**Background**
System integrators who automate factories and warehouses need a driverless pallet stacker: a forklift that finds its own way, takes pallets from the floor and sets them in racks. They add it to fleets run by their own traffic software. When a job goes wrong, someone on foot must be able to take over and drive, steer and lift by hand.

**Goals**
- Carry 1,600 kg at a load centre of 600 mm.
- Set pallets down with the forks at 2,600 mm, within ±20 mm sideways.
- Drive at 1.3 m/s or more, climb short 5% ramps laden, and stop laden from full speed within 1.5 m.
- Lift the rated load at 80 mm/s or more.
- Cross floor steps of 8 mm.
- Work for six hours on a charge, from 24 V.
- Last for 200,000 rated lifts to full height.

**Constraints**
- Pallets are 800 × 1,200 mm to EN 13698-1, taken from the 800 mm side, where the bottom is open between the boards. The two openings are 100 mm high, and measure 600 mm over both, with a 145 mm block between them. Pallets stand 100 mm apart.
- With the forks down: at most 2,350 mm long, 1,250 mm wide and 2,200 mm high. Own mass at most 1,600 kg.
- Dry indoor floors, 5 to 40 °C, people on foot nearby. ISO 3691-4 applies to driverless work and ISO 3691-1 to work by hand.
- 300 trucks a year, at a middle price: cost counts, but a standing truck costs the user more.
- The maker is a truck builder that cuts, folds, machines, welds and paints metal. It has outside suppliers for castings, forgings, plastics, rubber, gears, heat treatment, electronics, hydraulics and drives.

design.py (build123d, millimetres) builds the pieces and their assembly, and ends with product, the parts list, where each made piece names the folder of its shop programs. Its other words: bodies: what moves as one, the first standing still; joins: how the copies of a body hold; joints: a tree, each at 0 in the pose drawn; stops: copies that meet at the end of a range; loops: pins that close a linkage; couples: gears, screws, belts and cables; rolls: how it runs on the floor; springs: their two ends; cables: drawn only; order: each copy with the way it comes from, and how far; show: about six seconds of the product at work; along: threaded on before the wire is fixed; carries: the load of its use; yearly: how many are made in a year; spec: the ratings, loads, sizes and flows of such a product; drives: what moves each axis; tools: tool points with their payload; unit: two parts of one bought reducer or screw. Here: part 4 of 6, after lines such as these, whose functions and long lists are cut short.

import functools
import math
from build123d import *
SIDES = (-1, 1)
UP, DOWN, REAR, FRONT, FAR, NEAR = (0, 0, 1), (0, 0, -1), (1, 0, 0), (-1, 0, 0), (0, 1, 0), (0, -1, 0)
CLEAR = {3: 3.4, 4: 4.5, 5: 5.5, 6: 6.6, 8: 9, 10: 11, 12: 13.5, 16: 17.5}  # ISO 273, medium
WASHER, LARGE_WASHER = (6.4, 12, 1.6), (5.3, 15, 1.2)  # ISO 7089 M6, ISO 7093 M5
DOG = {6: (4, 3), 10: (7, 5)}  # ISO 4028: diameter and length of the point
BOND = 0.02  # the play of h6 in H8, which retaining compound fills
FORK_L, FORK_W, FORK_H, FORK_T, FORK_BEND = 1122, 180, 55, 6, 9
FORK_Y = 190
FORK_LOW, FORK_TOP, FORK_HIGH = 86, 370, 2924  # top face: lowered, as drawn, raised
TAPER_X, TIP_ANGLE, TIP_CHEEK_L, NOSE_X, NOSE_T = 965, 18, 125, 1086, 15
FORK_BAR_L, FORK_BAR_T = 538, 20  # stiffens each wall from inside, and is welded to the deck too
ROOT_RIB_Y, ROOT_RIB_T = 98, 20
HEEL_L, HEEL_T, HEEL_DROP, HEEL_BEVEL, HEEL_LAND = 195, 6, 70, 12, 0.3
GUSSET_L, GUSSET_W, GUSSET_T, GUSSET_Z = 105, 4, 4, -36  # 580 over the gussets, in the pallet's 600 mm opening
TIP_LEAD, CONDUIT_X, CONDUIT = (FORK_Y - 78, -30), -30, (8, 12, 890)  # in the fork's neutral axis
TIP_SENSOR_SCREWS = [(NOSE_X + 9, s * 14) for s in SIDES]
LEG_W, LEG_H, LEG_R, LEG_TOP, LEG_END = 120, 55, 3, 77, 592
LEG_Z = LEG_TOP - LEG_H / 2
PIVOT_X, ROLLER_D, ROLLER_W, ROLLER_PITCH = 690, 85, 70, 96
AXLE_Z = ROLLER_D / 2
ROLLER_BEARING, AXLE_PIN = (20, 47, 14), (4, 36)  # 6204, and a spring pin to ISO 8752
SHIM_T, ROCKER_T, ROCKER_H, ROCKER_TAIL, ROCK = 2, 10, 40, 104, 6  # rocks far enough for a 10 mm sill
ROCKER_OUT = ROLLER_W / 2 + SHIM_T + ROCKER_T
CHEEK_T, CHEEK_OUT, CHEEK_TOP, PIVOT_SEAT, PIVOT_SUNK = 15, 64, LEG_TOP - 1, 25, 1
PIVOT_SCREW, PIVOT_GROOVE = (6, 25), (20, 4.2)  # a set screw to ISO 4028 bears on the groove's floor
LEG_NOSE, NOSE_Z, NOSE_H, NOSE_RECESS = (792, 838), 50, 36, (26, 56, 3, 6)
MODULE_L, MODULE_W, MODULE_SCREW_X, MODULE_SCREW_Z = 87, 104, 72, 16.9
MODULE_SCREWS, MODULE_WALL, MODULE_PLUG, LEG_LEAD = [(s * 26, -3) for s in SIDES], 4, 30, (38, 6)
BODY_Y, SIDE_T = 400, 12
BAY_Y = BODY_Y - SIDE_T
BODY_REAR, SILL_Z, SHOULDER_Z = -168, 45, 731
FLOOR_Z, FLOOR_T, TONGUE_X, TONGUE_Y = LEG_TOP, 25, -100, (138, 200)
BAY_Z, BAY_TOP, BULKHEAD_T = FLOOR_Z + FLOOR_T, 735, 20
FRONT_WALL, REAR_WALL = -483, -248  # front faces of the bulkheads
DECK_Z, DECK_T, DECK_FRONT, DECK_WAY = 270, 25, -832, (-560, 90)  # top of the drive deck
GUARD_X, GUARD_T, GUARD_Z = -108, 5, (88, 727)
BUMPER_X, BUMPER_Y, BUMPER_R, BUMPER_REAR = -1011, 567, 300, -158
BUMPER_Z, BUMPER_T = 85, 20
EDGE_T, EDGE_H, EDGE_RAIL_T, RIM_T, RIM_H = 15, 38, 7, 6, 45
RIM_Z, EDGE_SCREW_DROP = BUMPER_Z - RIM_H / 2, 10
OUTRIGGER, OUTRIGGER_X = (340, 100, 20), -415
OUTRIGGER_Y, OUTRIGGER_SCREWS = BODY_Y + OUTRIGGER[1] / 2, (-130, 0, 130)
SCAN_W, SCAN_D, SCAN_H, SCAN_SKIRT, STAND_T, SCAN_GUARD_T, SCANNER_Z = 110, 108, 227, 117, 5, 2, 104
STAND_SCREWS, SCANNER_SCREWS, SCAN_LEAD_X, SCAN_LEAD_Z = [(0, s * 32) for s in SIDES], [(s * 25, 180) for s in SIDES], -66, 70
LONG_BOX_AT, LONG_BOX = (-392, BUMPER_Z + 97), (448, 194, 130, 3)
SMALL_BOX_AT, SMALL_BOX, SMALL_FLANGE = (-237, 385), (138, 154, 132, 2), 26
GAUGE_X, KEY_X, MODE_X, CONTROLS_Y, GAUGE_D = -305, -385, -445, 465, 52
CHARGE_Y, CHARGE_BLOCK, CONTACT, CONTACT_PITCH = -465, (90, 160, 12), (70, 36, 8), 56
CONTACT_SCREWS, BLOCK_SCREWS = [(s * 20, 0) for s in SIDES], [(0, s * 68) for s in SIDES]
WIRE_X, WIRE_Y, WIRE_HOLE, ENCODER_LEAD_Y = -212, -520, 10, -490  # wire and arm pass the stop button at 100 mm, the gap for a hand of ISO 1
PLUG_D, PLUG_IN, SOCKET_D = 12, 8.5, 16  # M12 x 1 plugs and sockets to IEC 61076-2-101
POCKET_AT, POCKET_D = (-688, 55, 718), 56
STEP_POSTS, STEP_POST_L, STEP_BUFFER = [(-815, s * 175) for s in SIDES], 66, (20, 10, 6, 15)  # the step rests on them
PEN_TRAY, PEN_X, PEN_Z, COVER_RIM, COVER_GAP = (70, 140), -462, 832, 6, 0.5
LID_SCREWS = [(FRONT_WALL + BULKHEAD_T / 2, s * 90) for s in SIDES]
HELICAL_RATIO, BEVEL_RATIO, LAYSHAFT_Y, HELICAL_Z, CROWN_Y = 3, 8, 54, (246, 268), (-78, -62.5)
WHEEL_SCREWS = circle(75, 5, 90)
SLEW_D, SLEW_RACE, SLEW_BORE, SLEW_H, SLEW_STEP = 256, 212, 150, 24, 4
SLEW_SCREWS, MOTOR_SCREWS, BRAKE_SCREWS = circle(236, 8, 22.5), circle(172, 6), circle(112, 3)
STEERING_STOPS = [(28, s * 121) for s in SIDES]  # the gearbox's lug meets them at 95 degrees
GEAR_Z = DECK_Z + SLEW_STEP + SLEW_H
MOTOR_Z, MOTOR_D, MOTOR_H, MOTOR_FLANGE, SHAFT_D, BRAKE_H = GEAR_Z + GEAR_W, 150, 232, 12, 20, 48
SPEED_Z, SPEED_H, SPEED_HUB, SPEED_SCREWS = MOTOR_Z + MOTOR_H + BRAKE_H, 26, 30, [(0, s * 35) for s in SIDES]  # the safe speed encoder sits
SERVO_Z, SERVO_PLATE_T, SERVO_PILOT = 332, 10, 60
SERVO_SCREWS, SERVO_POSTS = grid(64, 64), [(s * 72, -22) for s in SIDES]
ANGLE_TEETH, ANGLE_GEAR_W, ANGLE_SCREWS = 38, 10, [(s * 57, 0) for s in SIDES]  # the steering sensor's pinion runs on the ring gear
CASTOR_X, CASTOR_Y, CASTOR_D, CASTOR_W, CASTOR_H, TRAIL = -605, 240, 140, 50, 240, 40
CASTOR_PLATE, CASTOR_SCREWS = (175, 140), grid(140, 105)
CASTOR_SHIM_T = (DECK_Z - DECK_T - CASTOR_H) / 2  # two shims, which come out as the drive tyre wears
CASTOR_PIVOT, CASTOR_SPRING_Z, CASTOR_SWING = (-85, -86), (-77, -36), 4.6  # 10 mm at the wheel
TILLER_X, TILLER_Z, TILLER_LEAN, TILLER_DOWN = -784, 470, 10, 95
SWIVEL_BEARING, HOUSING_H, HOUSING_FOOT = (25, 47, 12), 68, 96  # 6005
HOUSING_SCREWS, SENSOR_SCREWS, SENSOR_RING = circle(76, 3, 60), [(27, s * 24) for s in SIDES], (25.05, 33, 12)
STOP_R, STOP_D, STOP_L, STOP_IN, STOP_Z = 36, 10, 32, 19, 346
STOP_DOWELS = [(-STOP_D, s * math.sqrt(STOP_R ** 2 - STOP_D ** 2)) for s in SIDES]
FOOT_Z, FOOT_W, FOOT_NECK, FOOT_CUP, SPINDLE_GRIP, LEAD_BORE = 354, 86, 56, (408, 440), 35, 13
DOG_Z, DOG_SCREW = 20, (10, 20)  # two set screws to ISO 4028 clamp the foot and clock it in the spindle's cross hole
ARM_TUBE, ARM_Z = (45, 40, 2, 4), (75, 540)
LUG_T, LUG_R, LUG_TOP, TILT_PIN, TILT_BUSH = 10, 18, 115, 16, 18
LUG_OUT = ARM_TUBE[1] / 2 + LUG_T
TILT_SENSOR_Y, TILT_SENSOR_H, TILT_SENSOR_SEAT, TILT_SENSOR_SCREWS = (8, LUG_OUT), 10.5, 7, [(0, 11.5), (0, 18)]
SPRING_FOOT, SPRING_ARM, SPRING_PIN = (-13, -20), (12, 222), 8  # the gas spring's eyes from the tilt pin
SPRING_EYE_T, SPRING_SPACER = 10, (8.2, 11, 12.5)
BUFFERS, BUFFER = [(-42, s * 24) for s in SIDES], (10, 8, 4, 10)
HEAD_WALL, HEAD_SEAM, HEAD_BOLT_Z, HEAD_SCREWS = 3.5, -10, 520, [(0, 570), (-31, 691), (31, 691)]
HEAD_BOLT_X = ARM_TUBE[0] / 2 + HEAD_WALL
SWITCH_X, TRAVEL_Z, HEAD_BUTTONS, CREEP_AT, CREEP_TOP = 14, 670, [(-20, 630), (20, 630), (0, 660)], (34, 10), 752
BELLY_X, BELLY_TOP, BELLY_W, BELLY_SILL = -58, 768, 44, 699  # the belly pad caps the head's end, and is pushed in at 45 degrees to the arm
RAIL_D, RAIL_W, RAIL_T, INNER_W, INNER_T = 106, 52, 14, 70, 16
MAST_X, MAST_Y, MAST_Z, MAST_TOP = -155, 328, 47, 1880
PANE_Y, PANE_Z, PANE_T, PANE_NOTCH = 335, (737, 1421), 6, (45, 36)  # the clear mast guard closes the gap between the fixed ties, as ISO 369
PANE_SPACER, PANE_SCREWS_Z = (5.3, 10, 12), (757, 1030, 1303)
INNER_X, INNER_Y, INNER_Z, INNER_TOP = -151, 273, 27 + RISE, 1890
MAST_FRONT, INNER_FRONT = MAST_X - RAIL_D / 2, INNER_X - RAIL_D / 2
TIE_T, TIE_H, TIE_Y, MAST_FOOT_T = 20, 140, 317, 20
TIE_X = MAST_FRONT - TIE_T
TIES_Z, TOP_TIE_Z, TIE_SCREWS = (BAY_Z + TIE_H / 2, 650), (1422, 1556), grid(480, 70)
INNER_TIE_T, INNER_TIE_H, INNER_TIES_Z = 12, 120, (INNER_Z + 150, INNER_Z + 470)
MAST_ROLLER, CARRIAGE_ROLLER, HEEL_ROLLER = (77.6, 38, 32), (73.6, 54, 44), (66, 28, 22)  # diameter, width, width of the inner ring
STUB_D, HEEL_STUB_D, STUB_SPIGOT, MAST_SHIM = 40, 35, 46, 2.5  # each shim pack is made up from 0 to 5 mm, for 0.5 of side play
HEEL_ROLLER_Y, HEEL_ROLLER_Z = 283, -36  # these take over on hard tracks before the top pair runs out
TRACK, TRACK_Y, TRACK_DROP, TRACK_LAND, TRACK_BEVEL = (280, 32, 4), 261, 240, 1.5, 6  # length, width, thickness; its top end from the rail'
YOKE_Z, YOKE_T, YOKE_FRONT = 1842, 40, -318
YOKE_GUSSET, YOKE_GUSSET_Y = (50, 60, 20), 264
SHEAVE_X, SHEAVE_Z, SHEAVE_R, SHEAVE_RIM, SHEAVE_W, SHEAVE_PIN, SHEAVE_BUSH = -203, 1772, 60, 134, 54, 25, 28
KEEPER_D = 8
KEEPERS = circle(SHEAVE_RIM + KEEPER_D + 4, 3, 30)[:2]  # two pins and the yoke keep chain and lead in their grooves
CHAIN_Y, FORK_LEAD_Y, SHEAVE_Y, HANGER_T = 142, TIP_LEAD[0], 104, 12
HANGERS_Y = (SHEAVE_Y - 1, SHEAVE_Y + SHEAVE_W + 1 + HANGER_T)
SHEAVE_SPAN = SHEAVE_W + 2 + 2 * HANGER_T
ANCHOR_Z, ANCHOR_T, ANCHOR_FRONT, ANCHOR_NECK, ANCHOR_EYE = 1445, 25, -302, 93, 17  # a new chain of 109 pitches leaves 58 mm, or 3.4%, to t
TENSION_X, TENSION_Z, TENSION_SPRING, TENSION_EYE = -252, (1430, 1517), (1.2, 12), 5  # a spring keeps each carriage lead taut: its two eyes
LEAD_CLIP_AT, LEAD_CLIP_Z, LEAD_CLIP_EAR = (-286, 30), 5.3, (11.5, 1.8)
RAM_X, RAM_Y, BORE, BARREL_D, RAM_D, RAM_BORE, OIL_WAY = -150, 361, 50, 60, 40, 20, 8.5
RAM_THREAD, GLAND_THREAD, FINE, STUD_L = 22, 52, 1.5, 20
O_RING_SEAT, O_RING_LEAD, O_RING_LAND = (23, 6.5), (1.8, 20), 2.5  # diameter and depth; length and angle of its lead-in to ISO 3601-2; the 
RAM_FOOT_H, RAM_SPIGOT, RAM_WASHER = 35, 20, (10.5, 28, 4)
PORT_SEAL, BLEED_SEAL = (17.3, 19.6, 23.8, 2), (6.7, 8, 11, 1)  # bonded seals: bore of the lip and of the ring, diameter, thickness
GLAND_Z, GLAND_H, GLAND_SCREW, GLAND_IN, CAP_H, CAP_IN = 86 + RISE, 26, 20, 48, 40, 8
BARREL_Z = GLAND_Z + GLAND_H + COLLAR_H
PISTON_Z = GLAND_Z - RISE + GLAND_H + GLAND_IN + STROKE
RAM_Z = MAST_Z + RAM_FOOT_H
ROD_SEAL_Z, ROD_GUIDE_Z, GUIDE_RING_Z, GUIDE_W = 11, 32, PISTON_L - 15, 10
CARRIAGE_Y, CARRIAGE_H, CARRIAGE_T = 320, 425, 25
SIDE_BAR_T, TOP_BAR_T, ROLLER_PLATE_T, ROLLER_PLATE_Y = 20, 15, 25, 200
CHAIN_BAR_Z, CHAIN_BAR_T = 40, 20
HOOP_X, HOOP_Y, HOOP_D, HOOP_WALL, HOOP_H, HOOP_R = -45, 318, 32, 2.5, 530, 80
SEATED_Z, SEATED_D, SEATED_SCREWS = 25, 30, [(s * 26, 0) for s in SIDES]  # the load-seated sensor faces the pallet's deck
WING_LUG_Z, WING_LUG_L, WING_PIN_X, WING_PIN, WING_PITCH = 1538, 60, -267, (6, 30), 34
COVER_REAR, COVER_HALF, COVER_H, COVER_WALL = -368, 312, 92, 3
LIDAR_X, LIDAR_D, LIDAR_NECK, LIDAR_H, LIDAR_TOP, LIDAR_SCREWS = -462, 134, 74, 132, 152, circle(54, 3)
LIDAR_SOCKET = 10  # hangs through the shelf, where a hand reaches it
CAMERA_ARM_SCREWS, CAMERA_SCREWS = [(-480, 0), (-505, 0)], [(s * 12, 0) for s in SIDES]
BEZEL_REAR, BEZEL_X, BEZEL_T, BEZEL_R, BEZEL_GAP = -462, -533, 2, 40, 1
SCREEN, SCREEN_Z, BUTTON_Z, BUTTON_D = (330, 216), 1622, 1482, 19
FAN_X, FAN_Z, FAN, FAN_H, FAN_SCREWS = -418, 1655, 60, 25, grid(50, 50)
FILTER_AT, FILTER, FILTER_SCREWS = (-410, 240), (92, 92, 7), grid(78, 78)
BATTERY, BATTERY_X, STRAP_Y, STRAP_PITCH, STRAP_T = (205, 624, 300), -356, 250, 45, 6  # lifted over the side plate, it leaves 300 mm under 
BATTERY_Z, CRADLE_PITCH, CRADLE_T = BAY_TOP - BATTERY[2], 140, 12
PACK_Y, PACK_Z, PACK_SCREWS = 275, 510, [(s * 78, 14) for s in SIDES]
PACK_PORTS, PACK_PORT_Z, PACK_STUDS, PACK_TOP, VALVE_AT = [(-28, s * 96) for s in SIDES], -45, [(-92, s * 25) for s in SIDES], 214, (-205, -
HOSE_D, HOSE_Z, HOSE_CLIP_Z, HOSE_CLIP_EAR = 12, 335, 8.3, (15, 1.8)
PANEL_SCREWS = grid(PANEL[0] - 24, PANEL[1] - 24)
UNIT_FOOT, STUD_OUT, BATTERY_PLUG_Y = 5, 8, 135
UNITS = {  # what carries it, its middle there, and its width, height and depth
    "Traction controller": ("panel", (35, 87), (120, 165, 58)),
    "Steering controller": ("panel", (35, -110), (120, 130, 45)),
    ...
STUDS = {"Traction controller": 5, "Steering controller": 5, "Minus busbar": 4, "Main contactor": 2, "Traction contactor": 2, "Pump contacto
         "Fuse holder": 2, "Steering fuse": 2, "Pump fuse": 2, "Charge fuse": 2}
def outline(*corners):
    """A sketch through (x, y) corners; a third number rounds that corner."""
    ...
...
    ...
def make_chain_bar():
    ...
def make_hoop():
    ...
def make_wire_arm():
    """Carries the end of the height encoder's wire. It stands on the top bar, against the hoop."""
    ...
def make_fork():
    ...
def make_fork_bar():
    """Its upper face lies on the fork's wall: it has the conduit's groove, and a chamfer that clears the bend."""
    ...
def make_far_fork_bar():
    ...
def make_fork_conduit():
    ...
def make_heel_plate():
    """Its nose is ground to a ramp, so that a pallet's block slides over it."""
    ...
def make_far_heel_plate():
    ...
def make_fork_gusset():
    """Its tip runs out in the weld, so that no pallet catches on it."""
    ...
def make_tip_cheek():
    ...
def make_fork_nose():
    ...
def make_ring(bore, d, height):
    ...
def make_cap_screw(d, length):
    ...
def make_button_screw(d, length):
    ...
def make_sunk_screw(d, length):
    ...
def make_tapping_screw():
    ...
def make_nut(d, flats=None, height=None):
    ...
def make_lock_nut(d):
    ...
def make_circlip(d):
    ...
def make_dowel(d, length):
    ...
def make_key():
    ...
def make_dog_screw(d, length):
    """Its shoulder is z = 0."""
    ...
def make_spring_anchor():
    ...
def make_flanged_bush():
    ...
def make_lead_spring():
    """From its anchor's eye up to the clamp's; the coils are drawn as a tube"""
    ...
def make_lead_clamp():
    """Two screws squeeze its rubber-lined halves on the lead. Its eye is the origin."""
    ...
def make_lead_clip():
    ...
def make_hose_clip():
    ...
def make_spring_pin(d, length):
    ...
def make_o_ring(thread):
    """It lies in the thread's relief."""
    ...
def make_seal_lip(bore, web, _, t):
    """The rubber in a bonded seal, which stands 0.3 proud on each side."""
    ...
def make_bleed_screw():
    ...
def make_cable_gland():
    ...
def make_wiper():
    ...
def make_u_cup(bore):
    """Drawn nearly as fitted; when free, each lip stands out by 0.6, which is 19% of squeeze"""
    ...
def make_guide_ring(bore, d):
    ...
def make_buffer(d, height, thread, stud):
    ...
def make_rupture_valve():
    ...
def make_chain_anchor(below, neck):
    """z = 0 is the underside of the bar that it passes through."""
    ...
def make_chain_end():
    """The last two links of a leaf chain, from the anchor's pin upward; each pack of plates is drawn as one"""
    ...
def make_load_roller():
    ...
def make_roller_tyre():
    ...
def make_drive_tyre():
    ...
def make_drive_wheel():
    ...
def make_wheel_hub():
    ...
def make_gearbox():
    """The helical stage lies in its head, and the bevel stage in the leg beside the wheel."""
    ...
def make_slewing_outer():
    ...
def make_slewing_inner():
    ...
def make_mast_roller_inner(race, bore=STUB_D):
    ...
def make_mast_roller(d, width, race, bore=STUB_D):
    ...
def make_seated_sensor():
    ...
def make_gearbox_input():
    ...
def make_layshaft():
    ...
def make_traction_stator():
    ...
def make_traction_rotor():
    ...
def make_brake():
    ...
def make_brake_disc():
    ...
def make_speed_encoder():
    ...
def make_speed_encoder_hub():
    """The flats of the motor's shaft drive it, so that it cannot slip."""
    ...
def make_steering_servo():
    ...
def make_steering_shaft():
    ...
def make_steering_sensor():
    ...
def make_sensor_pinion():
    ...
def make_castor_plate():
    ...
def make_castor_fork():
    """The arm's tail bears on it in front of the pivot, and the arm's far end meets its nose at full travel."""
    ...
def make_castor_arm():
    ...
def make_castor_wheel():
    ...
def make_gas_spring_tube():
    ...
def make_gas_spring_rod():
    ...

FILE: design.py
def make_tiller_sensor():
    with BuildPart() as sensor:
        block((0, 34), span(62), (0, 4), 6)
        spin((0, 0), (58, 0), (58, 18, 2), (0, 18))
        holes(SENSOR_RING[1] + 1, (0, 18))
        holes(CLEAR[4], (0, 4), SENSOR_SCREWS)
    return sensor.part


def make_tilt_sensor():
    """Its face looks up at the rim of the far lug."""
    with BuildPart() as sensor:
        block((-6, 12), TILT_SENSOR_Y, (0, TILT_SENSOR_H), 1.5)
        holes(CLEAR[3], (0, TILT_SENSOR_H), TILT_SENSOR_SCREWS)
        holes(5.8, (TILT_SENSOR_SEAT, TILT_SENSOR_H), TILT_SENSOR_SCREWS)
    return sensor.part


def make_tiller_switches():
    """Travel rockers, lift, lower and horn buttons, creep key and belly switch on one body. At every tilt the belly pad is the first to reach the operator."""
    seam, top = HEAD_SEAM, 714
    with BuildPart() as unit:
        pad(outline((BELLY_X, BELLY_SILL + 18, 8), (BELLY_X, BELLY_TOP, 16), (-31, BELLY_TOP, 8), (23, top), (seam, BELLY_SILL - 30)), span(BELLY_W), Plane.XZ)
        fillet(unit.edges().filter_by(Plane.XZ).filter_by(lambda e: e.center().X < 0), 4)
        with BuildPart():
            pad(outline((-6, TRAVEL_Z - 26, 7), (56, TRAVEL_Z - 18, 10), (46, TRAVEL_Z + 26, 10), (12, TRAVEL_Z + 22, 7)), span(164), Plane.XZ)
            pocket(span(200), span(104), span(100, TRAVEL_Z))
        block((seam, 40), span(58), (615, 682), 6)
        block((seam, 40), span(BELLY_W), (682, top), 6)
        boss(12, span(110), [(SWITCH_X, TRAVEL_Z)], Plane.XZ)
        boss(18, (40, 71), HEAD_BUTTONS, Plane.YZ)
        boss(10, (top, CREEP_TOP), [CREEP_AT])
        pad(outline((seam + 1, 750), (22, 749), (CREEP_AT[0], 740), (CREEP_AT[0], 734), (seam + 1, 747)), span(9.6, -CREEP_AT[1]), Plane.XZ)  # closes the key's slot
    return unit.part


def make_battery():
    deep, wide, high = BATTERY
    with BuildPart() as battery:
        block(span(deep), span(wide), (0, high), 6)
        pocket((-52, deep / 2 - 8), span(wide - 16), (high - 12, high), 4)
        block((-92, -58), span(70, BATTERY_PLUG_Y), (high, high + 26), 3)  # plug
        for s in SIDES:  # lifting eyes
            pad(outline((-25, high), (25, high), (20, high + 38, 16), (-20, high + 38, 16)), span(6, s * (wide / 2 - 4)), Plane.XZ)
        holes(22, span(wide), [(0, high + 18)], Plane.XZ)
        holes(8, (high - 18, high), [(FRONT_WALL + BULKHEAD_T / 2 + STRAP_PITCH - BATTERY_X, s * STRAP_Y) for s in SIDES])
    return battery.part


def make_power_pack():
    """Tank, valve block and motor, one above the other; the bracket's back is x = 0."""
    with BuildPart() as pack:
        block((-10, 0), span(180), span(56))
        block((-155, -10), span(124), span(56), 4)
        block((-222, -18), span(156), (-228, -28), 25)
        boss(114, (28, 200), [(-92, 0)])
        boss(10, (200, PACK_TOP), PACK_STUDS)
        boss(36, (VALVE_AT[0], -155), [(VALVE_AT[1], 0)], Plane.YZ)  # lowering valve
        boss(22, (-180, -155), [(30, 0)], Plane.YZ)  # relief valve
        boss(16, span(2 * PACK_PORTS[1][1]), [(PACK_PORTS[0][0], -16)], Plane.XZ)  # two G3/8 elbows
        boss(19, (PACK_PORT_Z, -5), PACK_PORTS)
        holes(CLEAR[10], (-10, 0), PACK_SCREWS, Plane.YZ)
    return pack.part


def make_unit(name, fins=0, socket=True):
    """A cased electric unit on its foot plate, with power studs or a keyed socket, and cooling fins."""
    w, h, depth = UNITS[name][2]
    with BuildPart() as unit:
        block(span(w), span(h), (0, UNIT_FOOT), 4)
        block(span(w - 24), span(h - 2), (UNIT_FOOT, depth - 10), 5)
        holes(CLEAR[5], (0, UNIT_FOOT), unit_holes(name))
        if name in STUDS:
            boss(8, (depth - 10, depth + STUD_OUT), unit_studs(name))
        if socket:
            block(span(w / 3), span(12, 10 - h / 2), (depth - 10, depth))
            pocket(span(w / 3 - 4), span(8, 10 - h / 2), (depth - 6, depth))
        for k in range(fins):
            block(span(4, (k - (fins - 1) / 2) * 14), (24 - h / 2, h / 2 - 8), (depth - 10, depth))
    return unit.part


def make_height_encoder():
    w, h, depth = UNITS["Height encoder"][2]
    with BuildPart() as encoder:
        block(span(w), span(h), (0, UNIT_FOOT), 4)
        block(span(w - 24), span(h - 20), (UNIT_FOOT, depth), 16)
        boss(12, (-h / 2 - 15, 0), [(WIRE_X - SMALL_BOX_AT[0], -BODY_Y - WIRE_Y)], Plane.XZ)  # wire guide
        boss(SOCKET_D, (-h / 2, 0), plane=Plane(ENCODER_SOCKET))
        holes(PLUG_D, (-PLUG_IN - 1, 0), plane=Plane(ENCODER_SOCKET))
        holes(CLEAR[5], (0, UNIT_FOOT), unit_holes("Height encoder"))
    return encoder.part

def make_contact_edge():
    with BuildPart() as edge:
        pad(bumper_band(0, EDGE_T), span(EDGE_H))
        fillet([e for e in edge.edges().filter_by(GeomType.CIRCLE) if e.radius > BUMPER_R - 1], 12)
    return edge.part


def make_edge_rail():
    with BuildPart() as rail:
        pad(bumper_band(EDGE_T, EDGE_RAIL_T), span(EDGE_H + 2))
        for at in EDGE_SCREWS:
            holes(5, (-RIM_T - EDGE_RAIL_T, 0), plane=Plane(at))
    return rail.part


def make_scanner():
    back = STAND_T - SCAN_D / 2
    with BuildPart() as scanner:
        block((back, 44), span(90), (SCANNER_Z, 200), 10)
        holes(5, (back, back + 10), SCANNER_SCREWS, Plane.YZ)
    return scanner.part


def make_scanner_window():
    with BuildPart() as window:
        spin((0, 52), (60, 52, 3), (60, 60), (54, 60), (78, SCANNER_Z), (0, SCANNER_Z))
    return window.part


def make_leg_tip_sensor():
    with BuildPart() as sensor:
        pad(both_sides((MODULE_L, 52, 8), (MODULE_L + 44, 52, 32)), span(NOSE_H - 4))
        fillet(sensor.edges().filter_by(Plane.XY), 7)
        block(span(MODULE_PLUG - 0.4), span(24.8), (MODULE_SCREW_X - 14, MODULE_L + 8), 2, Plane.YZ)
        holes(4, (-1, 13), [(MODULE_SCREW_X, 0)])
        holes(12, (MODULE_L, MODULE_L + 7), MODULE_SCREWS, Plane.YZ)
    return sensor.part


def make_fork_tip_sensor():
    top = -FORK_T - NOSE_T
    with BuildPart() as sensor:
        block((NOSE_X - 26, NOSE_X + 14), span(44), (top - 16, top), 3)
        holes(CLEAR[4], (top - 16, top), TIP_SENSOR_SCREWS)
        holes(10, (NOSE_X + 13, NOSE_X + 14), [(0, top - 8)], Plane.YZ)
    return sensor.part


def make_lidar():
    with BuildPart() as lidar:
        spin((0, 0), (LIDAR_NECK, 0, 2), (LIDAR_NECK, COVER_H + 1), (LIDAR_D - 14, COVER_H + 1), (LIDAR_D - 14, LIDAR_H - 5),
             (LIDAR_D, LIDAR_H - 5), (LIDAR_D, LIDAR_H, 3), (46, LIDAR_H), (40, LIDAR_TOP, 4), (0, LIDAR_TOP))
        holes(6, (0, 12), LIDAR_SCREWS)
        boss(SOCKET_D, (-LIDAR_SOCKET, 0))
        holes(PLUG_D, (-LIDAR_SOCKET, PLUG_IN + 1 - LIDAR_SOCKET))
    return lidar.part


def make_camera():
    with BuildPart() as camera:
        spin((0, 0), (52, 0, 3), (52, 72, 1), (42, 72), (36, 66), (0, 66))
        holes(4, (0, 9), CAMERA_SCREWS)
    return camera.part


def make_touch_screen():
    w, h = SCREEN
    with BuildPart() as screen:
        block(span(w - 0.6), span(h - 0.6), (-BEZEL_T, 0), 4)
        block(span(w + 36), (-h / 2 - 14, h / 2 - 4), (-BEZEL_T - 3, -BEZEL_T), 4)
        block(span(w + 10), span(h - 10), (-28, -BEZEL_T - 3), 4)
    return screen.part


def panel_part(d, collar, rise, behind):
    """A round part for a panel hole: its collar bears on z = 0."""
    with BuildPart() as part:
        boss(collar, (0, rise))
        fillet(part.edges().group_by(Axis.Z)[-1], min(0.6 * rise, 0.3 * collar))
        boss(d, (-behind, 0))
    return part.part


def make_push_button():
    return panel_part(BUTTON_D, 23, 3, 30)


def make_signal_lamp():
    return panel_part(22, 56, 26, 40)


def make_mode_button():
    return panel_part(22, 29, 12, 40)


def make_charge_gauge():
    return panel_part(GAUGE_D, 58, 6, 45)


def make_key_switch():
    with BuildPart() as switch:
        add(panel_part(22, 29, 12, 45))
        pad(oblong(span(22), (11, 36), 6), span(3), Plane.XZ)
    return switch.part


def make_stop_button():
    with BuildPart() as button:
        boss(40, (20, 39))
        fillet(button.edges().group_by(Axis.Z)[-1], 9)
        spin((0, -45), (22, -45), (22, 0), (29.5, 0), (29.5, 11, 1), (18, 11), (18, 21), (0, 21))
    return button.part


def make_antenna():
    with BuildPart() as antenna:
        with BuildLine(Plane.XZ):
            FilletPolyline((0, 0), (0, 52), (85, 52), radius=14)
        with BuildSketch():
            Circle(6)
        sweep()
        boss(16, (0, 6))
        boss(10, (-10, 0))
    return antenna.part


def make_fan():
    with BuildPart() as fan:
        block(span(FAN), span(FAN), (-FAN_H, 0), 4)
        holes(FAN - 4, (-FAN_H, 0))
        boss(26, (-FAN_H, -1))
        with Locations((0, 0, -FAN_H / 2)):
            with PolarLocations(20, 7):
                Box(17, 13, 1, rotation=(40, 0, 0))
        holes(4.3, (-FAN_H, 0), FAN_SCREWS)
    return fan.part


def make_fan_guard():
    with BuildPart() as guard:
        boss(30, (0, 1.6))
        for d in (40, 52):
            add(make_ring(d - 4, d + 3, 1.6))
        with BuildSketch():
            for angle in (45, 135):
                Rectangle(68, 3, rotation=angle)
        extrude(amount=1.6)
        boss(9, (0, 1.6), FAN_SCREWS)
        holes(CLEAR[4], (0, 1.6), FAN_SCREWS)
    return guard.part


def make_outlet_filter():
    w, h, t = FILTER
    with BuildPart() as grille:
        block(span(w), span(h), (0, t), 4)
        for k in range(-3, 4):
            pocket(span(6, 9 * k), span(66), (0, t), 1)
        holes(CLEAR[4], (0, t), FILTER_SCREWS)
    return grille.part


def placed(piece, places):
    return [place * piece for place in places]


if __name__ == "__main__":
    assembly = Compound(children=[
        Pos(0, 0, FLOOR_Z) * make_floor_plate(),  # Floor plate-1
        facing((0, -BAY_Y, 0), NEAR) * make_near_side_plate(),  # Near side plate-1
        facing((0, BODY_Y, 0), NEAR) * make_far_side_plate(),  # Far side plate-1
        facing((FRONT_WALL, 0, 0), REAR) * make_front_bulkhead(),  # Front bulkhead-1
        facing((REAR_WALL, 0, 0), REAR) * make_rear_bulkhead(),  # Rear bulkhead-1
        Pos(0, 0, DECK_Z) * make_drive_deck(),  # Drive deck-1
        ORIGIN * make_skirt(),  # Skirt-1
        *placed(make_leg(), [Pos(LEG_END, s * FORK_Y, LEG_Z) * turn for s, turn in zip(SIDES, (FLIP, ORIGIN))]),  # Leg
        *placed(make_leg_cheek(), [at for s in SIDES for at in flanks(CHEEK_OUT, CHEEK_T, y=s * FORK_Y)]),  # Leg cheek
        *placed(make_leg_nose(), MODULES),  # Leg nose
        *placed(make_outrigger(), [Pos(OUTRIGGER_X, s * OUTRIGGER_Y, SILL_Z) for s in SIDES]),  # Outrigger
        *placed(make_cylinder_guard(), [Pos(0, 0, sum(GUARD_Z) / 2) * turn for turn in (FLIP, ORIGIN)]),  # Cylinder guard
        *placed(make_cleat(), CLEATS),  # Cleat
        *placed(make_battery_cradle(), [facing((BATTERY_X + (s * CRADLE_PITCH - CRADLE_T) / 2, 0, 0), REAR, UP) for s in SIDES]),  # Battery cradle

        *placed(make_rocker(), ROCKERS[1:3]),  # Rocker
        *placed(make_outer_rocker(), ROCKERS[::3]),  # Outer rocker
        *placed(make_flanged_bush(), [at * Pos(0, 0, ROCKER_OUT - ROCKER_T) for at in PIVOTS]),  # Rocker bush
        *placed(make_rocker_pivot(), [at * Pos(0, 0, ROCKER_OUT - ROCKER_T) for at in PIVOTS]),  # Rocker pivot
        *placed(make_dog_screw(*PIVOT_SCREW), [Pos(PIVOT_X, y, AXLE_Z + PIVOT_GROOVE[0] / 2 + DOG[PIVOT_SCREW[0]][1]) for s in SIDES for y in span(2 * CHEEK_OUT - CHEEK_T, s * FORK_Y)]),  # Pivot set screw
        *placed(make_roller_axle(), ROLLERS),  # Roller axle
        *placed(make_spring_pin(*AXLE_PIN), [Pos(at.position + (0, y, AXLE_PIN[1] / 2)) for at in ROLLERS for y in span(2 * ROCKER_OUT - ROCKER_T)]),  # Axle pin
        *placed(make_load_roller(), ROLLERS),  # Load roller
        *placed(make_roller_tyre(), ROLLERS),  # Roller tyre
        *placed(make_ring(20, 28.6, 14), [at * turn * Pos(0, 0, -ROLLER_W / 2) for at in ROLLERS for turn in (ORIGIN, FLIP)]),  # Roller bearing inner
        *placed(make_ring(29, 47, 14), [at * turn * Pos(0, 0, -ROLLER_W / 2) for at in ROLLERS for turn in (ORIGIN, FLIP)]),  # Roller bearing outer
        *placed(make_ring(20.2, 28, SHIM_T), [at * turn * Pos(0, 0, ROLLER_W / 2) for at in ROLLERS for turn in (FLIP, ORIGIN)]),  # Roller shim
        *placed(make_tip_spacer(), [p for at in MODULES for p in on(at * Plane.YZ.location, MODULE_SCREWS)]),  # Tip spacer
        *placed(make_leg_tip_housing(), MODULES),  # Leg tip housing
        *placed(make_cap_screw(6, 100), [p for at in MODULES for p in on(at * Plane.YZ.location, MODULE_SCREWS, MODULE_L)]),  # Leg tip screw
        *placed(make_leg_tip_sensor(), MODULES),  # Leg tip sensor
        *placed(make_sunk_screw(4, 16), [at * Pos(MODULE_SCREW_X, 0, MODULE_SCREW_Z) for at in MODULES]),  # Leg sensor screw
        *placed(make_castor_shim(), [CASTOR * Pos(0, 0, k * CASTOR_SHIM_T) for k in (1, 0)]),  # Castor shim
        CASTOR * make_castor_plate(),  # Castor plate-1
        CASTOR * make_castor_fork(),  # Castor fork-1
        CASTOR * make_castor_arm(),  # Castor arm-1
        CASTOR * Pos(0, 0, CASTOR_SPRING_Z[0]) * make_ring(51, 100, CASTOR_SPRING_Z[1] - CASTOR_SPRING_Z[0]),  # Castor spring-1
        facing((CASTOR_X + TRAIL, CASTOR_Y, CASTOR_D / 2), FAR) * make_castor_wheel(),  # Castor wheel-1
        *placed(make_cap_screw(10, 30), on(CASTOR * FLIP, CASTOR_SCREWS, 10)),  # Castor screw

        DRIVE * Pos(0, 0, DECK_Z) * make_slewing_outer(),  # Slewing outer ring-1
        DRIVE * Pos(0, 0, DECK_Z + SLEW_STEP) * make_slewing_inner(),  # Slewing inner ring-1
        *placed(make_cap_screw(8, 30), on(DRIVE, SLEW_SCREWS, DECK_Z + SLEW_H - 9)),  # Slewing screw
        *placed(make_cap_screw(10, 20), on(DRIVE * Pos(0, 0, DECK_Z - DECK_T) * FLIP, STEERING_STOPS)),  # Steering stop screw
        DRIVE * make_gearbox(),  # Gearbox-1
        DRIVE * make_gearbox_input(),  # Gearbox input-1
        DRIVE * Pos(0, LAYSHAFT_Y, 0) * make_layshaft(),  # Layshaft-1
        WHEEL * make_wheel_hub(),  # Wheel hub-1
        WHEEL * make_drive_wheel(),  # Drive wheel-1
        WHEEL * make_drive_tyre(),  # Drive tyre-1
        *placed(make_cap_screw(10, 40), on(WHEEL, WHEEL_SCREWS)),  # Wheel screw
        DRIVE * Pos(0, 0, GEAR_Z) * Rot(0, 0, -90) * make_ring_gear(),  # Ring gear-1
        DRIVE * Pos(0, 0, MOTOR_Z) * make_traction_stator(),  # Traction stator-1
        DRIVE * Pos(0, 0, MOTOR_Z) * make_traction_rotor(),  # Traction rotor-1
        *placed(make_cap_screw(8, 70), on(DRIVE, MOTOR_SCREWS, MOTOR_Z + MOTOR_FLANGE)),  # Motor screw
        DRIVE * Pos(0, 0, MOTOR_Z + MOTOR_H) * make_brake(),  # Brake-1
        DRIVE * Pos(0, 0, MOTOR_Z + MOTOR_H) * make_brake_disc(),  # Brake disc-1
        *placed(make_cap_screw(6, 60), on(DRIVE, BRAKE_SCREWS, MOTOR_Z + MOTOR_H + BRAKE_H)),  # Brake screw
        DRIVE * Pos(0, 0, SPEED_Z) * make_speed_encoder(),  # Speed encoder-1
        DRIVE * Pos(0, 0, SPEED_Z) * make_speed_encoder_hub(),  # Speed encoder hub-1
        *placed(make_cap_screw(4, 12), on(DRIVE, SPEED_SCREWS, SPEED_Z + 4)),  # Speed encoder screw
        SERVO * Pos(0, 0, SERVO_Z) * make_servo_plate(),  # Servo plate-1
        *placed(make_servo_post(), on(SERVO, SERVO_POSTS, DECK_Z)),  # Servo post
        *placed(make_cap_screw(10, 80), on(SERVO, SERVO_POSTS, SERVO_Z)),  # Servo post screw
        SERVO * Pos(0, 0, SERVO_Z) * make_steering_servo(),  # Steering servo-1
        *placed(make_cap_screw(6, 20), on(SERVO, SERVO_SCREWS, SERVO_Z + 10)),  # Servo screw
        PINION * make_steering_shaft(),  # Steering shaft-1
        PINION * make_pinion(),  # Pinion-1
        PINION * make_key(),  # Pinion key-1
        PINION * FLIP * make_ring(6.6, 22, 2),  # Pinion washer-1
        PINION * FLIP * Pos(0, 0, 2) * make_cap_screw(6, 16),  # Pinion screw-1
        ANGLE * make_steering_sensor(),  # Steering sensor-1
        ANGLE * Rot(0, 0, -90) * make_sensor_pinion(),  # Sensor pinion-1
        *placed(make_cap_screw(5, 12), on(ANGLE, ANGLE_SCREWS, UNIT_FOOT)),  # Steering sensor screw

        SWIVEL * Pos(0, 0, DECK_Z) * make_swivel_housing(),  # Swivel housing-1
        *placed(make_sunk_screw(8, 80), on(SWIVEL, HOUSING_SCREWS, DECK_Z + HOUSING_H)),  # Housing screw
        *placed(make_ring(25, 32, 12), [SWIVEL * Pos(0, 0, DECK_Z + z) for z in (0, HOUSING_H - 12)]),  # Swivel bearing inner
        *placed(make_ring(32.4, 47, 12), [SWIVEL * Pos(0, 0, DECK_Z + z) for z in (0, HOUSING_H - 12)]),  # Swivel bearing outer
        *placed(make_dowel(STOP_D - BOND, STOP_L), on(SWIVEL, STOP_DOWELS, DECK_Z + HOUSING_H - STOP_IN) + [facing((TILLER_X + FOOT_NECK / 2 - STOP_IN, 0, STOP_Z), REAR)]),  # Stop dowel
        SWIVEL * Pos(0, 0, DECK_Z) * make_tiller_spindle(),  # Tiller spindle-1
        SWIVEL * Pos(0, 0, DECK_Z) * FLIP * make_circlip(25),  # Spindle circlip-1
        SWIVEL * Pos(0, 0, DECK_Z - DECK_T) * FLIP * make_tiller_sensor(),  # Tiller sensor-1
        SWIVEL * Pos(0, 0, DECK_Z - DECK_T - 3) * FLIP * make_ring(*SENSOR_RING),  # Tiller sensor ring-1
        *placed(make_cap_screw(4, 12), on(SWIVEL * Pos(0, 0, DECK_Z - DECK_T) * FLIP, SENSOR_SCREWS, 4)),  # Tiller sensor screw
        SWIVEL * Pos(0, 0, TILLER_Z) * make_tiller_foot(),  # Tiller foot-1
        *placed(make_dog_screw(*DOG_SCREW), [facing((TILLER_X, s * SWIVEL_BEARING[0] / 2, FOOT_Z + DOG_Z), (0, s, 0)) for s in SIDES]),  # Tiller set screw
        *placed(make_buffer(*BUFFER), on(SWIVEL, BUFFERS, FOOT_CUP[1])),  # Buffer
        SWIVEL * Pos(0, 0, FOOT_CUP[1]) * make_tilt_sensor(),  # Tilt sensor-1
        *placed(make_cap_screw(3, 12), on(SWIVEL, TILT_SENSOR_SCREWS, FOOT_CUP[1] + TILT_SENSOR_SEAT)),  # Tilt sensor screw
        ARM * make_tiller_arm(),  # Tiller arm-1
        *placed(make_tiller_lug(), [ARM * at for at in flanks(LUG_OUT, LUG_T)]),  # Tiller lug
        *placed(make_ring(TILT_PIN, TILT_BUSH, LUG_T), [ARM * at for at in flanks(LUG_OUT, LUG_T)]),  # Tilt bush
        facing((TILLER_X, -FOOT_W / 2, TILLER_Z), FAR) * make_tilt_pin(),  # Tilt pin-1
        facing((TILLER_X, FOOT_W / 2 + 0.2, TILLER_Z), FAR) * make_circlip(TILT_PIN),  # Tilt circlip-1
        facing(SPRING_LOW + (0, -FOOT_W / 2, 0), FAR) * make_lower_spring_pin(),  # Lower spring pin-1
        facing(SPRING_HIGH + (0, -ARM_TUBE[1] / 2, 0), FAR) * make_upper_spring_pin(),  # Upper spring pin-1
        *placed(make_circlip(SPRING_PIN), [facing(at + (0, w / 2 + 0.2, 0), FAR, FRONT) for at, w in ((SPRING_LOW, FOOT_W), (SPRING_HIGH, ARM_TUBE[1]))]),  # Spring circlip
        facing(SPRING_HIGH, -SPRING_WAY, SPRING_WAY.cross(Vector(FAR))) * make_gas_spring_tube(),  # Gas spring tube-1
        facing(SPRING_LOW, SPRING_WAY, SPRING_WAY.cross(Vector(FAR))) * make_gas_spring_rod(),  # Gas spring rod-1
        *placed(make_ring(*SPRING_SPACER), [facing(at, (0, s, 0)) * Pos(0, 0, SPRING_EYE_T / 2 + k * SPRING_SPACER[2]) for at, k in ((SPRING_HIGH, 0), (SPRING_LOW, 0), (SPRING_LOW, 1)) for s in SIDES]),  # Spring spacer
        ARM * make_tiller_head(),  # Tiller head-1
        ARM * make_tiller_head_cover(),  # Tiller head cover-1
        ARM * make_tiller_switches(),  # Tiller switches-1
        *placed(make_tapping_screw(), on(ARM * facing((HEAD_SEAM + HEAD_WALL, 0, 0), REAR), HEAD_SCREWS)),  # Head cover screw
        ARM * facing((-HEAD_BOLT_X, 0, HEAD_BOLT_Z), FRONT) * make_button_screw(6, 60),  # Head bolt-1
        ARM * facing((HEAD_BOLT_X, 0, HEAD_BOLT_Z), REAR) * make_lock_nut(6),  # Head nut-1

        Pos(MAST_X, -MAST_Y, MAST_Z) * make_near_outer_rail(),  # Near outer rail-1
        Pos(MAST_X, MAST_Y, MAST_Z) * Rot(0, 0, 180) * make_far_outer_rail(),  # Far outer rail-1
        *placed(make_mast_foot(), [Pos(0, 0, MAST_Z - MAST_FOOT_T / 2) * turn for turn in (FLIP, ORIGIN)]),  # Mast foot
        *placed(make_mast_tie(), [facing((TIE_X, 0, z), REAR) for z in TIES_Z]),  # Mast tie
        *placed(make_sunk_screw(12, 40), [p for z in TIES_Z for p in on(facing((MAST_FRONT, 0, z), REAR), TIE_SCREWS)]),  # Mast screw
        facing((TIE_X, 0, 0), REAR) * make_top_tie(),  # Top tie-1
        Pos(0, 0, ANCHOR_Z) * make_anchor_bar(),  # Anchor bar-1
        *placed(make_wing_lug(), [Pos(0, 0, WING_LUG_Z) * turn for turn in (FLIP, ORIGIN)]),  # Wing lug
        facing((MAST_FRONT - PANE_SPACER[2] - PANE_T, 0, PANE_Z[0]), REAR) * make_mast_guard(),  # Mast guard-1
        *placed(make_ring(*PANE_SPACER), PANE_SEATS),  # Guard spacer
        *placed(make_ring(*LARGE_WASHER), [at * Pos(0, 0, PANE_SPACER[2] + PANE_T) for at in PANE_SEATS]),  # Guard washer
        *placed(make_button_screw(5, 30), [at * Pos(0, 0, PANE_SPACER[2] + PANE_T + LARGE_WASHER[2]) for at in PANE_SEATS]),  # Guard screw
        Pos(INNER_X, -INNER_Y, INNER_Z) * make_near_inner_rail(),  # Near inner rail-1
        Pos(INNER_X, INNER_Y, INNER_Z) * Rot(0, 0, 180) * make_far_inner_rail(),  # Far inner rail-1
        *placed(make_heel_track(), [facing((INNER_FRONT + RAIL_D, s * TRACK_Y, INNER_TOP - TRACK_DROP), REAR, DOWN) for s in SIDES]),  # Heel track
        *placed(make_inner_tie(), [facing((INNER_FRONT, 0, z), REAR) for z in INNER_TIES_Z]),  # Inner tie
        Pos(0, 0, YOKE_Z) * make_yoke(),  # Yoke-1
        *placed(make_yoke_gusset(), flanks(YOKE_GUSSET_Y, YOKE_GUSSET[2], INNER_FRONT, 0, YOKE_Z)),  # Yoke gusset
        *placed(make_mast_stub(), MAST_STUBS),  # Mast stub
        *placed(make_roller_stub(), STUBS),  # Roller stub
        *placed(make_heel_stub(), HEEL_STUBS),  # Heel stub
        *placed(make_ring(STUB_D + 0.2, 50, MAST_SHIM), MAST_STUBS),  # Mast shim
        *placed(make_ring(STUB_D + 0.2, 50, MAST_SHIM), [at * Pos(0, 0, z) for at in STUBS for z in (0, MAST_SHIM + CARRIAGE_ROLLER[2])]),  # Carriage shim
        *placed(make_mast_roller_inner(MAST_ROLLER[2]), [at * Pos(0, 0, MAST_SHIM) for at in MAST_STUBS]),  # Mast roller inner
        *placed(make_mast_roller(*MAST_ROLLER), [at * Pos(0, 0, MAST_SHIM) for at in MAST_STUBS]),  # Mast roller
        *placed(make_mast_roller_inner(CARRIAGE_ROLLER[2]), [at * Pos(0, 0, MAST_SHIM) for at in STUBS]),  # Carriage roller inner
        *placed(make_mast_roller(*CARRIAGE_ROLLER), [at * Pos(0, 0, MAST_SHIM) for at in STUBS]),  # Carriage roller
        *placed(make_mast_roller_inner(HEEL_ROLLER[2], HEEL_STUB_D), [at * Pos(0, 0, MAST_SHIM) for at in HEEL_STUBS]),  # Heel roller inner
        *placed(make_mast_roller(*HEEL_ROLLER, HEEL_STUB_D), [at * Pos(0, 0, MAST_SHIM) for at in HEEL_STUBS]),  # Heel roller
        *placed(make_circlip(STUB_D), [at * Pos(0, 0, 2 * MAST_SHIM + CARRIAGE_ROLLER[2]) for at in STUBS]),  # Roller circlip
        *placed(make_circlip(HEEL_STUB_D), [at * Pos(0, 0, MAST_SHIM + HEEL_ROLLER[2]) for at in HEEL_STUBS]),  # Heel circlip
        *placed(make_sheave_hanger(), [at for y in HANGERS_Y for at in flanks(y, HANGER_T, SHEAVE_X, 0, SHEAVE_Z)]),  # Sheave hanger
        *placed(make_sheave(), SHEAVES),  # Sheave
        *placed(make_ring(SHEAVE_PIN, SHEAVE_BUSH, SHEAVE_W - 4), [at * Pos(0, 0, 2) for at in SHEAVES]),  # Sheave bush
        *placed(make_sheave_pin(), [at * Pos(0, 0, -1 - HANGER_T) for at in SHEAVES]),  # Sheave pin
        *placed(make_circlip(SHEAVE_PIN), [at * Pos(0, 0, SHEAVE_W + HANGER_T + 1.2) for at in SHEAVES]),  # Sheave circlip
        *placed(make_spring_pin(KEEPER_D, SHEAVE_SPAN), [facing((SHEAVE_X + x, s * HANGERS_Y[1], SHEAVE_Z + z), (0, s, 0), (s, 0, 0)) for s in SIDES for x, z in KEEPERS]),  # Keeper pin
        *placed(make_chain_anchor(34, ANCHOR_NECK), ANCHORS[:2]),  # Chain anchor
        *placed(make_chain_anchor(21, CHAIN_BAR_T), ANCHORS[2:]),  # Carriage anchor
        *placed(make_nut(16, 24, 8), [at * Pos(0, 0, ANCHOR_T) for at in ANCHORS[:2]]),  # Anchor lock nut
        *placed(make_lock_nut(16), [at * FLIP for at in ANCHORS]),  # Anchor nut
        *placed(make_chain_end(), CHAIN_ENDS[:2]),  # Chain mast end
        *placed(make_chain_end(), CHAIN_ENDS[2:]),  # Chain carriage end
        *placed(make_cable_gland(), on(LIFT * Pos(0, 0, CHAIN_BAR_Z) * FLIP, LEAD_GLANDS[::-1])),  # Lead gland
        *placed(make_lead_clamp(), [Pos(TENSION_X, s * FORK_LEAD_Y, TENSION_Z[1]) for s in SIDES]),  # Lead clamp
        *placed(make_lead_spring(), [Pos(TENSION_X, s * FORK_LEAD_Y, TENSION_Z[0]) for s in SIDES]),  # Lead spring
        *placed(make_spring_anchor(), [facing((TIE_X, s * FORK_LEAD_Y, TENSION_Z[0]), FRONT) for s in SIDES]),  # Tensioner post
        *placed(make_lead_clip(), LEAD_CLIPS),  # Lead clip

        *placed(make_button_screw(5, 12), [at * Pos(LEAD_CLIP_EAR[0], 0, LEAD_CLIP_EAR[1]) for at in LEAD_CLIPS]),  # Lead clip screw

        *placed(make_barrel(), [at * Pos(0, 0, BARREL_Z) for at in RAMS]),  # Barrel
        *placed(make_barrel_cap(), [at * Pos(0, 0, YOKE_Z - CAP_H) for at in RAMS]),  # Barrel cap
        *placed(make_barrel_collar(), [at * Pos(0, 0, GLAND_Z + GLAND_H) for at in RAMS]),  # Barrel collar
        *placed(make_ring(*BLEED_SEAL[1:]), BLEEDS),  # Bleed seal ring
        *placed(make_seal_lip(*BLEED_SEAL), BLEEDS),  # Bleed seal lip
        *placed(make_bleed_screw(), [at * Pos(0, 0, BLEED_SEAL[3]) for at in BLEEDS]),  # Bleed screw
        *placed(make_gland(), [at * Pos(0, 0, GLAND_Z) for at in RAMS]),  # Gland
        *placed(make_o_ring(GLAND_THREAD), [at * Pos(0, 0, GLAND_Z + GLAND_H + 1.5) for at in RAMS]),  # Gland O-ring
        *placed(make_u_cup(RAM_D), [at * Pos(0, 0, GLAND_Z + ROD_SEAL_Z) for at in RAMS]),  # Rod seal
        *placed(make_guide_ring(RAM_D + 0.05, RAM_D + 3), [at * Pos(0, 0, GLAND_Z + ROD_GUIDE_Z) for at in RAMS]),  # Rod guide ring
        *placed(make_wiper(), [at * Pos(0, 0, GLAND_Z) for at in RAMS]),  # Wiper
        *placed(make_sunk_screw(12, 60), [at * Pos(0, 0, YOKE_Z + YOKE_T) for at in RAMS]),  # Barrel screw
        *placed(make_ram(), [at * Pos(0, 0, RAM_Z) for at in RAMS]),  # Ram
        *placed(make_piston(), [at * Pos(0, 0, PISTON_Z) for at in RAMS]),  # Piston
        *placed(make_guide_ring(BORE - 3, BORE - 0.05), [at * Pos(0, 0, PISTON_Z + GUIDE_RING_Z) for at in RAMS]),  # Guide ring
        *placed(make_ram_foot(), [at * Pos(0, 0, MAST_Z) for at in RAMS]),  # Ram foot
        *placed(make_o_ring(RAM_THREAD), [at * Pos(0, 0, RAM_Z + O_RING_LAND + 1.5) for at in RAMS]),  # Ram O-ring
        *placed(make_ring(*RAM_WASHER), [at * Pos(0, 0, MAST_Z - MAST_FOOT_T) * FLIP for at in RAMS]),  # Ram washer
        *placed(make_button_screw(10, 20), [at * Pos(0, 0, MAST_Z - MAST_FOOT_T - RAM_WASHER[2]) * FLIP for at in RAMS]),  # Ram screw
        *placed(make_ring(*PORT_SEAL[1:]), PORTS),  # Port seal ring
        *placed(make_seal_lip(*PORT_SEAL), PORTS),  # Port seal lip
        *placed(make_rupture_valve(), [at * Pos(0, 0, PORT_SEAL[3]) for at in PORTS]),  # Rupture valve

        facing((-CARRIAGE_T, 0, FORK_TOP), REAR) * make_carriage_plate(),  # Carriage plate-1
        *placed(make_side_bar(), flanks(CARRIAGE_Y + SIDE_BAR_T, SIDE_BAR_T, z=FORK_TOP)),  # Side bar
        LIFT * Pos(0, 0, CARRIAGE_H) * make_top_bar(),  # Top bar-1
        *placed(make_roller_plate(), flanks(ROLLER_PLATE_Y, ROLLER_PLATE_T, z=FORK_TOP)),  # Roller plate
        *placed(make_heel_lug(), flanks(HEEL_ROLLER_Y + ROLLER_PLATE_T, ROLLER_PLATE_T, z=FORK_TOP)),  # Heel lug
        *placed(make_root_rib(), flanks(ROOT_RIB_Y, ROOT_RIB_T, z=FORK_TOP)),  # Root rib
        LIFT * Pos(0, 0, CHAIN_BAR_Z) * make_chain_bar(),  # Chain bar-1
        LIFT * Pos(HOOP_X, 0, CARRIAGE_H + TOP_BAR_T) * make_hoop(),  # Hoop-1
        LIFT * Pos(0, 0, CARRIAGE_H + TOP_BAR_T) * make_wire_arm(),  # Wire arm-1
        facing(WIRE_END, FAR) * make_button_screw(6, 10),  # Wire screw-1
        *placed(make_fork(), FORKS),  # Fork
        *placed(make_fork_bar(), [at * facing((0, FORK_T + (FORK_BAR_T - FORK_W) / 2, TIP_LEAD[1]), NEAR) for at in FORKS]),  # Fork bar
        *placed(make_far_fork_bar(), [at * facing((0, (FORK_W - FORK_BAR_T) / 2 - FORK_T, TIP_LEAD[1]), NEAR) for at in FORKS]),  # Far fork bar
        *placed(make_fork_conduit(), [LIFT * facing((CONDUIT_X, s * TIP_LEAD[0], TIP_LEAD[1]), REAR) for s in SIDES]),  # Fork conduit
        *placed(make_heel_plate(), [at * facing((0, -FORK_W / 2, 0), NEAR) for at in FORKS]),  # Heel plate
        *placed(make_far_heel_plate(), [at * facing((0, FORK_W / 2 + HEEL_T, 0), NEAR) for at in FORKS]),  # Far heel plate
        *placed(make_fork_gusset(), [at * Pos(0, s * (FORK_W / 2 + HEEL_T), GUSSET_Z - s * GUSSET_T / 2) * Rot(90 - 90 * s, 0, 0) for s, at in zip(SIDES, FORKS)]),  # Fork gusset
        *placed(make_tip_cheek(), [at * Pos(TAPER_X, s * (FORK_W / 2 - FORK_T), 0) * Rot(0, 0, -s * TIP_ANGLE) * Pos(0, s * FORK_T / 2, 0) * Plane.XZ.location for at in FORKS for s in SIDES]),  # Tip cheek
        *placed(make_fork_nose(), [at * Pos(0, 0, -FORK_T - NOSE_T) for at in FORKS]),  # Fork nose
        *placed(make_fork_tip_sensor(), FORKS),  # Fork tip sensor
        *placed(make_button_screw(4, 25), [p for at in FORKS for p in on(at * FLIP, TIP_SENSOR_SCREWS, FORK_T + NOSE_T + 16)]),  # Fork sensor screw
        facing((-CARRIAGE_T, 0, FORK_TOP + SEATED_Z), FRONT) * make_seated_sensor(),  # Load sensor-1
        *placed(make_cap_screw(5, 16), on(facing((-CARRIAGE_T, 0, FORK_TOP + SEATED_Z), FRONT), SEATED_SCREWS, 5)),  # Load sensor screw

        Pos(BATTERY_X, 0, BATTERY_Z) * make_battery(),  # Battery-1
        *placed(make_battery_strap(), [Pos(FRONT_WALL + BULKHEAD_T / 2, s * STRAP_Y, BAY_TOP) for s in SIDES]),  # Battery strap
        *placed(make_cap_screw(8, 20), [Pos(FRONT_WALL + BULKHEAD_T / 2 + x, s * STRAP_Y, BAY_TOP + STRAP_T) for s in SIDES for x in (0, STRAP_PITCH)]),  # Strap screw
        Pos(FRONT_WALL, PACK_Y, PACK_Z) * make_power_pack(),  # Power pack-1
        *placed(make_cap_screw(10, 25), on(facing((FRONT_WALL, PACK_Y, PACK_Z), FRONT, NEAR), PACK_SCREWS, 10)),  # Pack screw
        *placed(make_hose_clip(), HOSE_CLIPS),  # Hose clip
        *placed(make_button_screw(5, 12), [at * Pos(HOSE_CLIP_EAR[0], 0, HOSE_CLIP_EAR[1]) for at in HOSE_CLIPS]),  # Hose clip screw
        CARRIERS["panel"] * make_power_panel(),  # Power panel-1
        *placed(make_cap_screw(8, 20), on(CARRIERS["panel"], PANEL_SCREWS)),  # Panel screw
        UNIT_AT["Traction controller"] * make_unit("Traction controller"),  # Traction controller-1
        UNIT_AT["Steering controller"] * make_unit("Steering controller"),  # Steering controller-1
        UNIT_AT["Minus busbar"] * make_unit("Minus busbar", socket=False),  # Minus busbar-1
        UNIT_AT["Main contactor"] * make_unit("Main contactor"),  # Main contactor-1
        UNIT_AT["Traction contactor"] * make_unit("Traction contactor"),  # Traction contactor-1
        UNIT_AT["Pump contactor"] * make_unit("Pump contactor"),  # Pump contactor-1
        UNIT_AT["Fuse holder"] * make_unit("Fuse holder"),  # Fuse holder-1
        UNIT_AT["Steering fuse"] * make_unit("Steering fuse", socket=False),  # Steering fuse-1
        UNIT_AT["Pump fuse"] * make_unit("Pump fuse", socket=False),  # Pump fuse-1
        UNIT_AT["Charge fuse"] * make_unit("Charge fuse", socket=False),  # Charge fuse-1
        UNIT_AT["Horn"] * make_unit("Horn"),  # Horn-1
        UNIT_AT["Computer"] * make_unit("Computer", fins=13),  # Computer-1
        UNIT_AT["Ethernet switch"] * make_unit("Ethernet switch"),  # Ethernet switch-1
        UNIT_AT["Inertial sensor"] * make_unit("Inertial sensor"),  # Inertial sensor-1
        UNIT_AT["Radio"] * make_unit("Radio"),  # Radio-1
        UNIT_AT["Safety controller"] * make_unit("Safety controller"),  # Safety controller-1
        UNIT_AT["Converter"] * make_unit("Converter", fins=10),  # Converter-1
        UNIT_AT["Slope sensor"] * make_unit("Slope sensor"),  # Slope sensor-1
        UNIT_AT["Charge contactor"] * make_unit("Charge contactor"),  # Charge contactor-1
        UNIT_AT["Height encoder"] * make_height_encoder(),  # Height encoder-1
        *placed(make_cap_screw(5, 10), [p for name in UNITS for p in on(UNIT_AT[name], unit_holes(name), UNIT_FOOT)]),  # Unit screw

        ORIGIN * make_hood(),  # Hood-1
        facing((FRONT_WALL, *POCKET_AT[1:]), FRONT) * make_hood_stay(),  # Hood stay-1
        facing(POCKET_AT, FRONT) * make_ring(8.4, 20, 2),  # Hood washer-1
        facing(POCKET_AT, FRONT) * Pos(0, 0, 2) * make_button_screw(8, 16),  # Hood screw-1
        *placed(make_step_post(), on(ORIGIN, STEP_POSTS, DECK_Z)),  # Step post
        *placed(make_buffer(*STEP_BUFFER), on(ORIGIN, STEP_POSTS, DECK_Z + STEP_POST_L)),  # Step buffer
        ORIGIN * make_lid(),  # Lid-1
        *placed(make_lid_post(), on(ORIGIN, LID_SCREWS, BAY_TOP)),  # Lid post
        *placed(make_button_screw(6, 12), on(ORIGIN, LID_SCREWS, PEN_Z + 1.5)),  # Lid screw

        Pos(0, 0, BUMPER_Z) * make_bumper_deck(),  # Bumper deck-1
        Pos(0, 0, RIM_Z) * make_bumper_rim(),  # Bumper rim-1
        Pos(0, 0, RIM_Z) * make_edge_rail(),  # Edge rail-1
        Pos(0, 0, RIM_Z) * make_contact_edge(),  # Contact edge-1
        *placed(make_cap_screw(5, 12), [Pos(0, 0, RIM_Z) * at for at in EDGE_SCREWS]),  # Edge screw
        *placed(make_sunk_screw(12, 35), [Pos(OUTRIGGER_X + x, s * OUTRIGGER_Y, BUMPER_Z) for s in SIDES for x in OUTRIGGER_SCREWS]),  # Bumper screw
        *placed(make_scanner_stand(), SCANNERS),  # Scanner stand
        *placed(make_scanner_guard(), [at * Pos(-SCAN_GUARD_T / 2, 0, SCAN_H) * FLIP for at in SCANNERS]),  # Scanner guard
        *placed(make_scanner(), SCANNERS),  # Scanner
        *placed(make_scanner_window(), SCANNERS),  # Scanner window
        *placed(make_button_screw(5, 16), [p for at in SCANNERS for p in on(at * facing((-SCAN_D / 2 - SCAN_GUARD_T, 0, 0), FRONT, NEAR), SCANNER_SCREWS)]),  # Scanner screw
        *placed(make_ring(*WASHER), [p for at in SCANNERS for p in on(at, STAND_SCREWS, STAND_T)]),  # Stand washer
        *placed(make_cap_screw(6, 16), [p for at in SCANNERS for p in on(at, STAND_SCREWS, STAND_T + WASHER[2])]),  # Stand screw
        facing((LONG_BOX_AT[0], -BODY_Y - LONG_BOX[2], LONG_BOX_AT[1]), FAR, FRONT) * make_long_box(),  # Long box-1
        CHARGER * make_contact_block(),  # Contact block-1
        *placed(make_charging_contact(), CONTACTS),  # Charging contact
        *placed(make_sunk_screw(6, 30), [p for at in CONTACTS for p in on(at, CONTACT_SCREWS, CONTACT[2])]),  # Contact screw
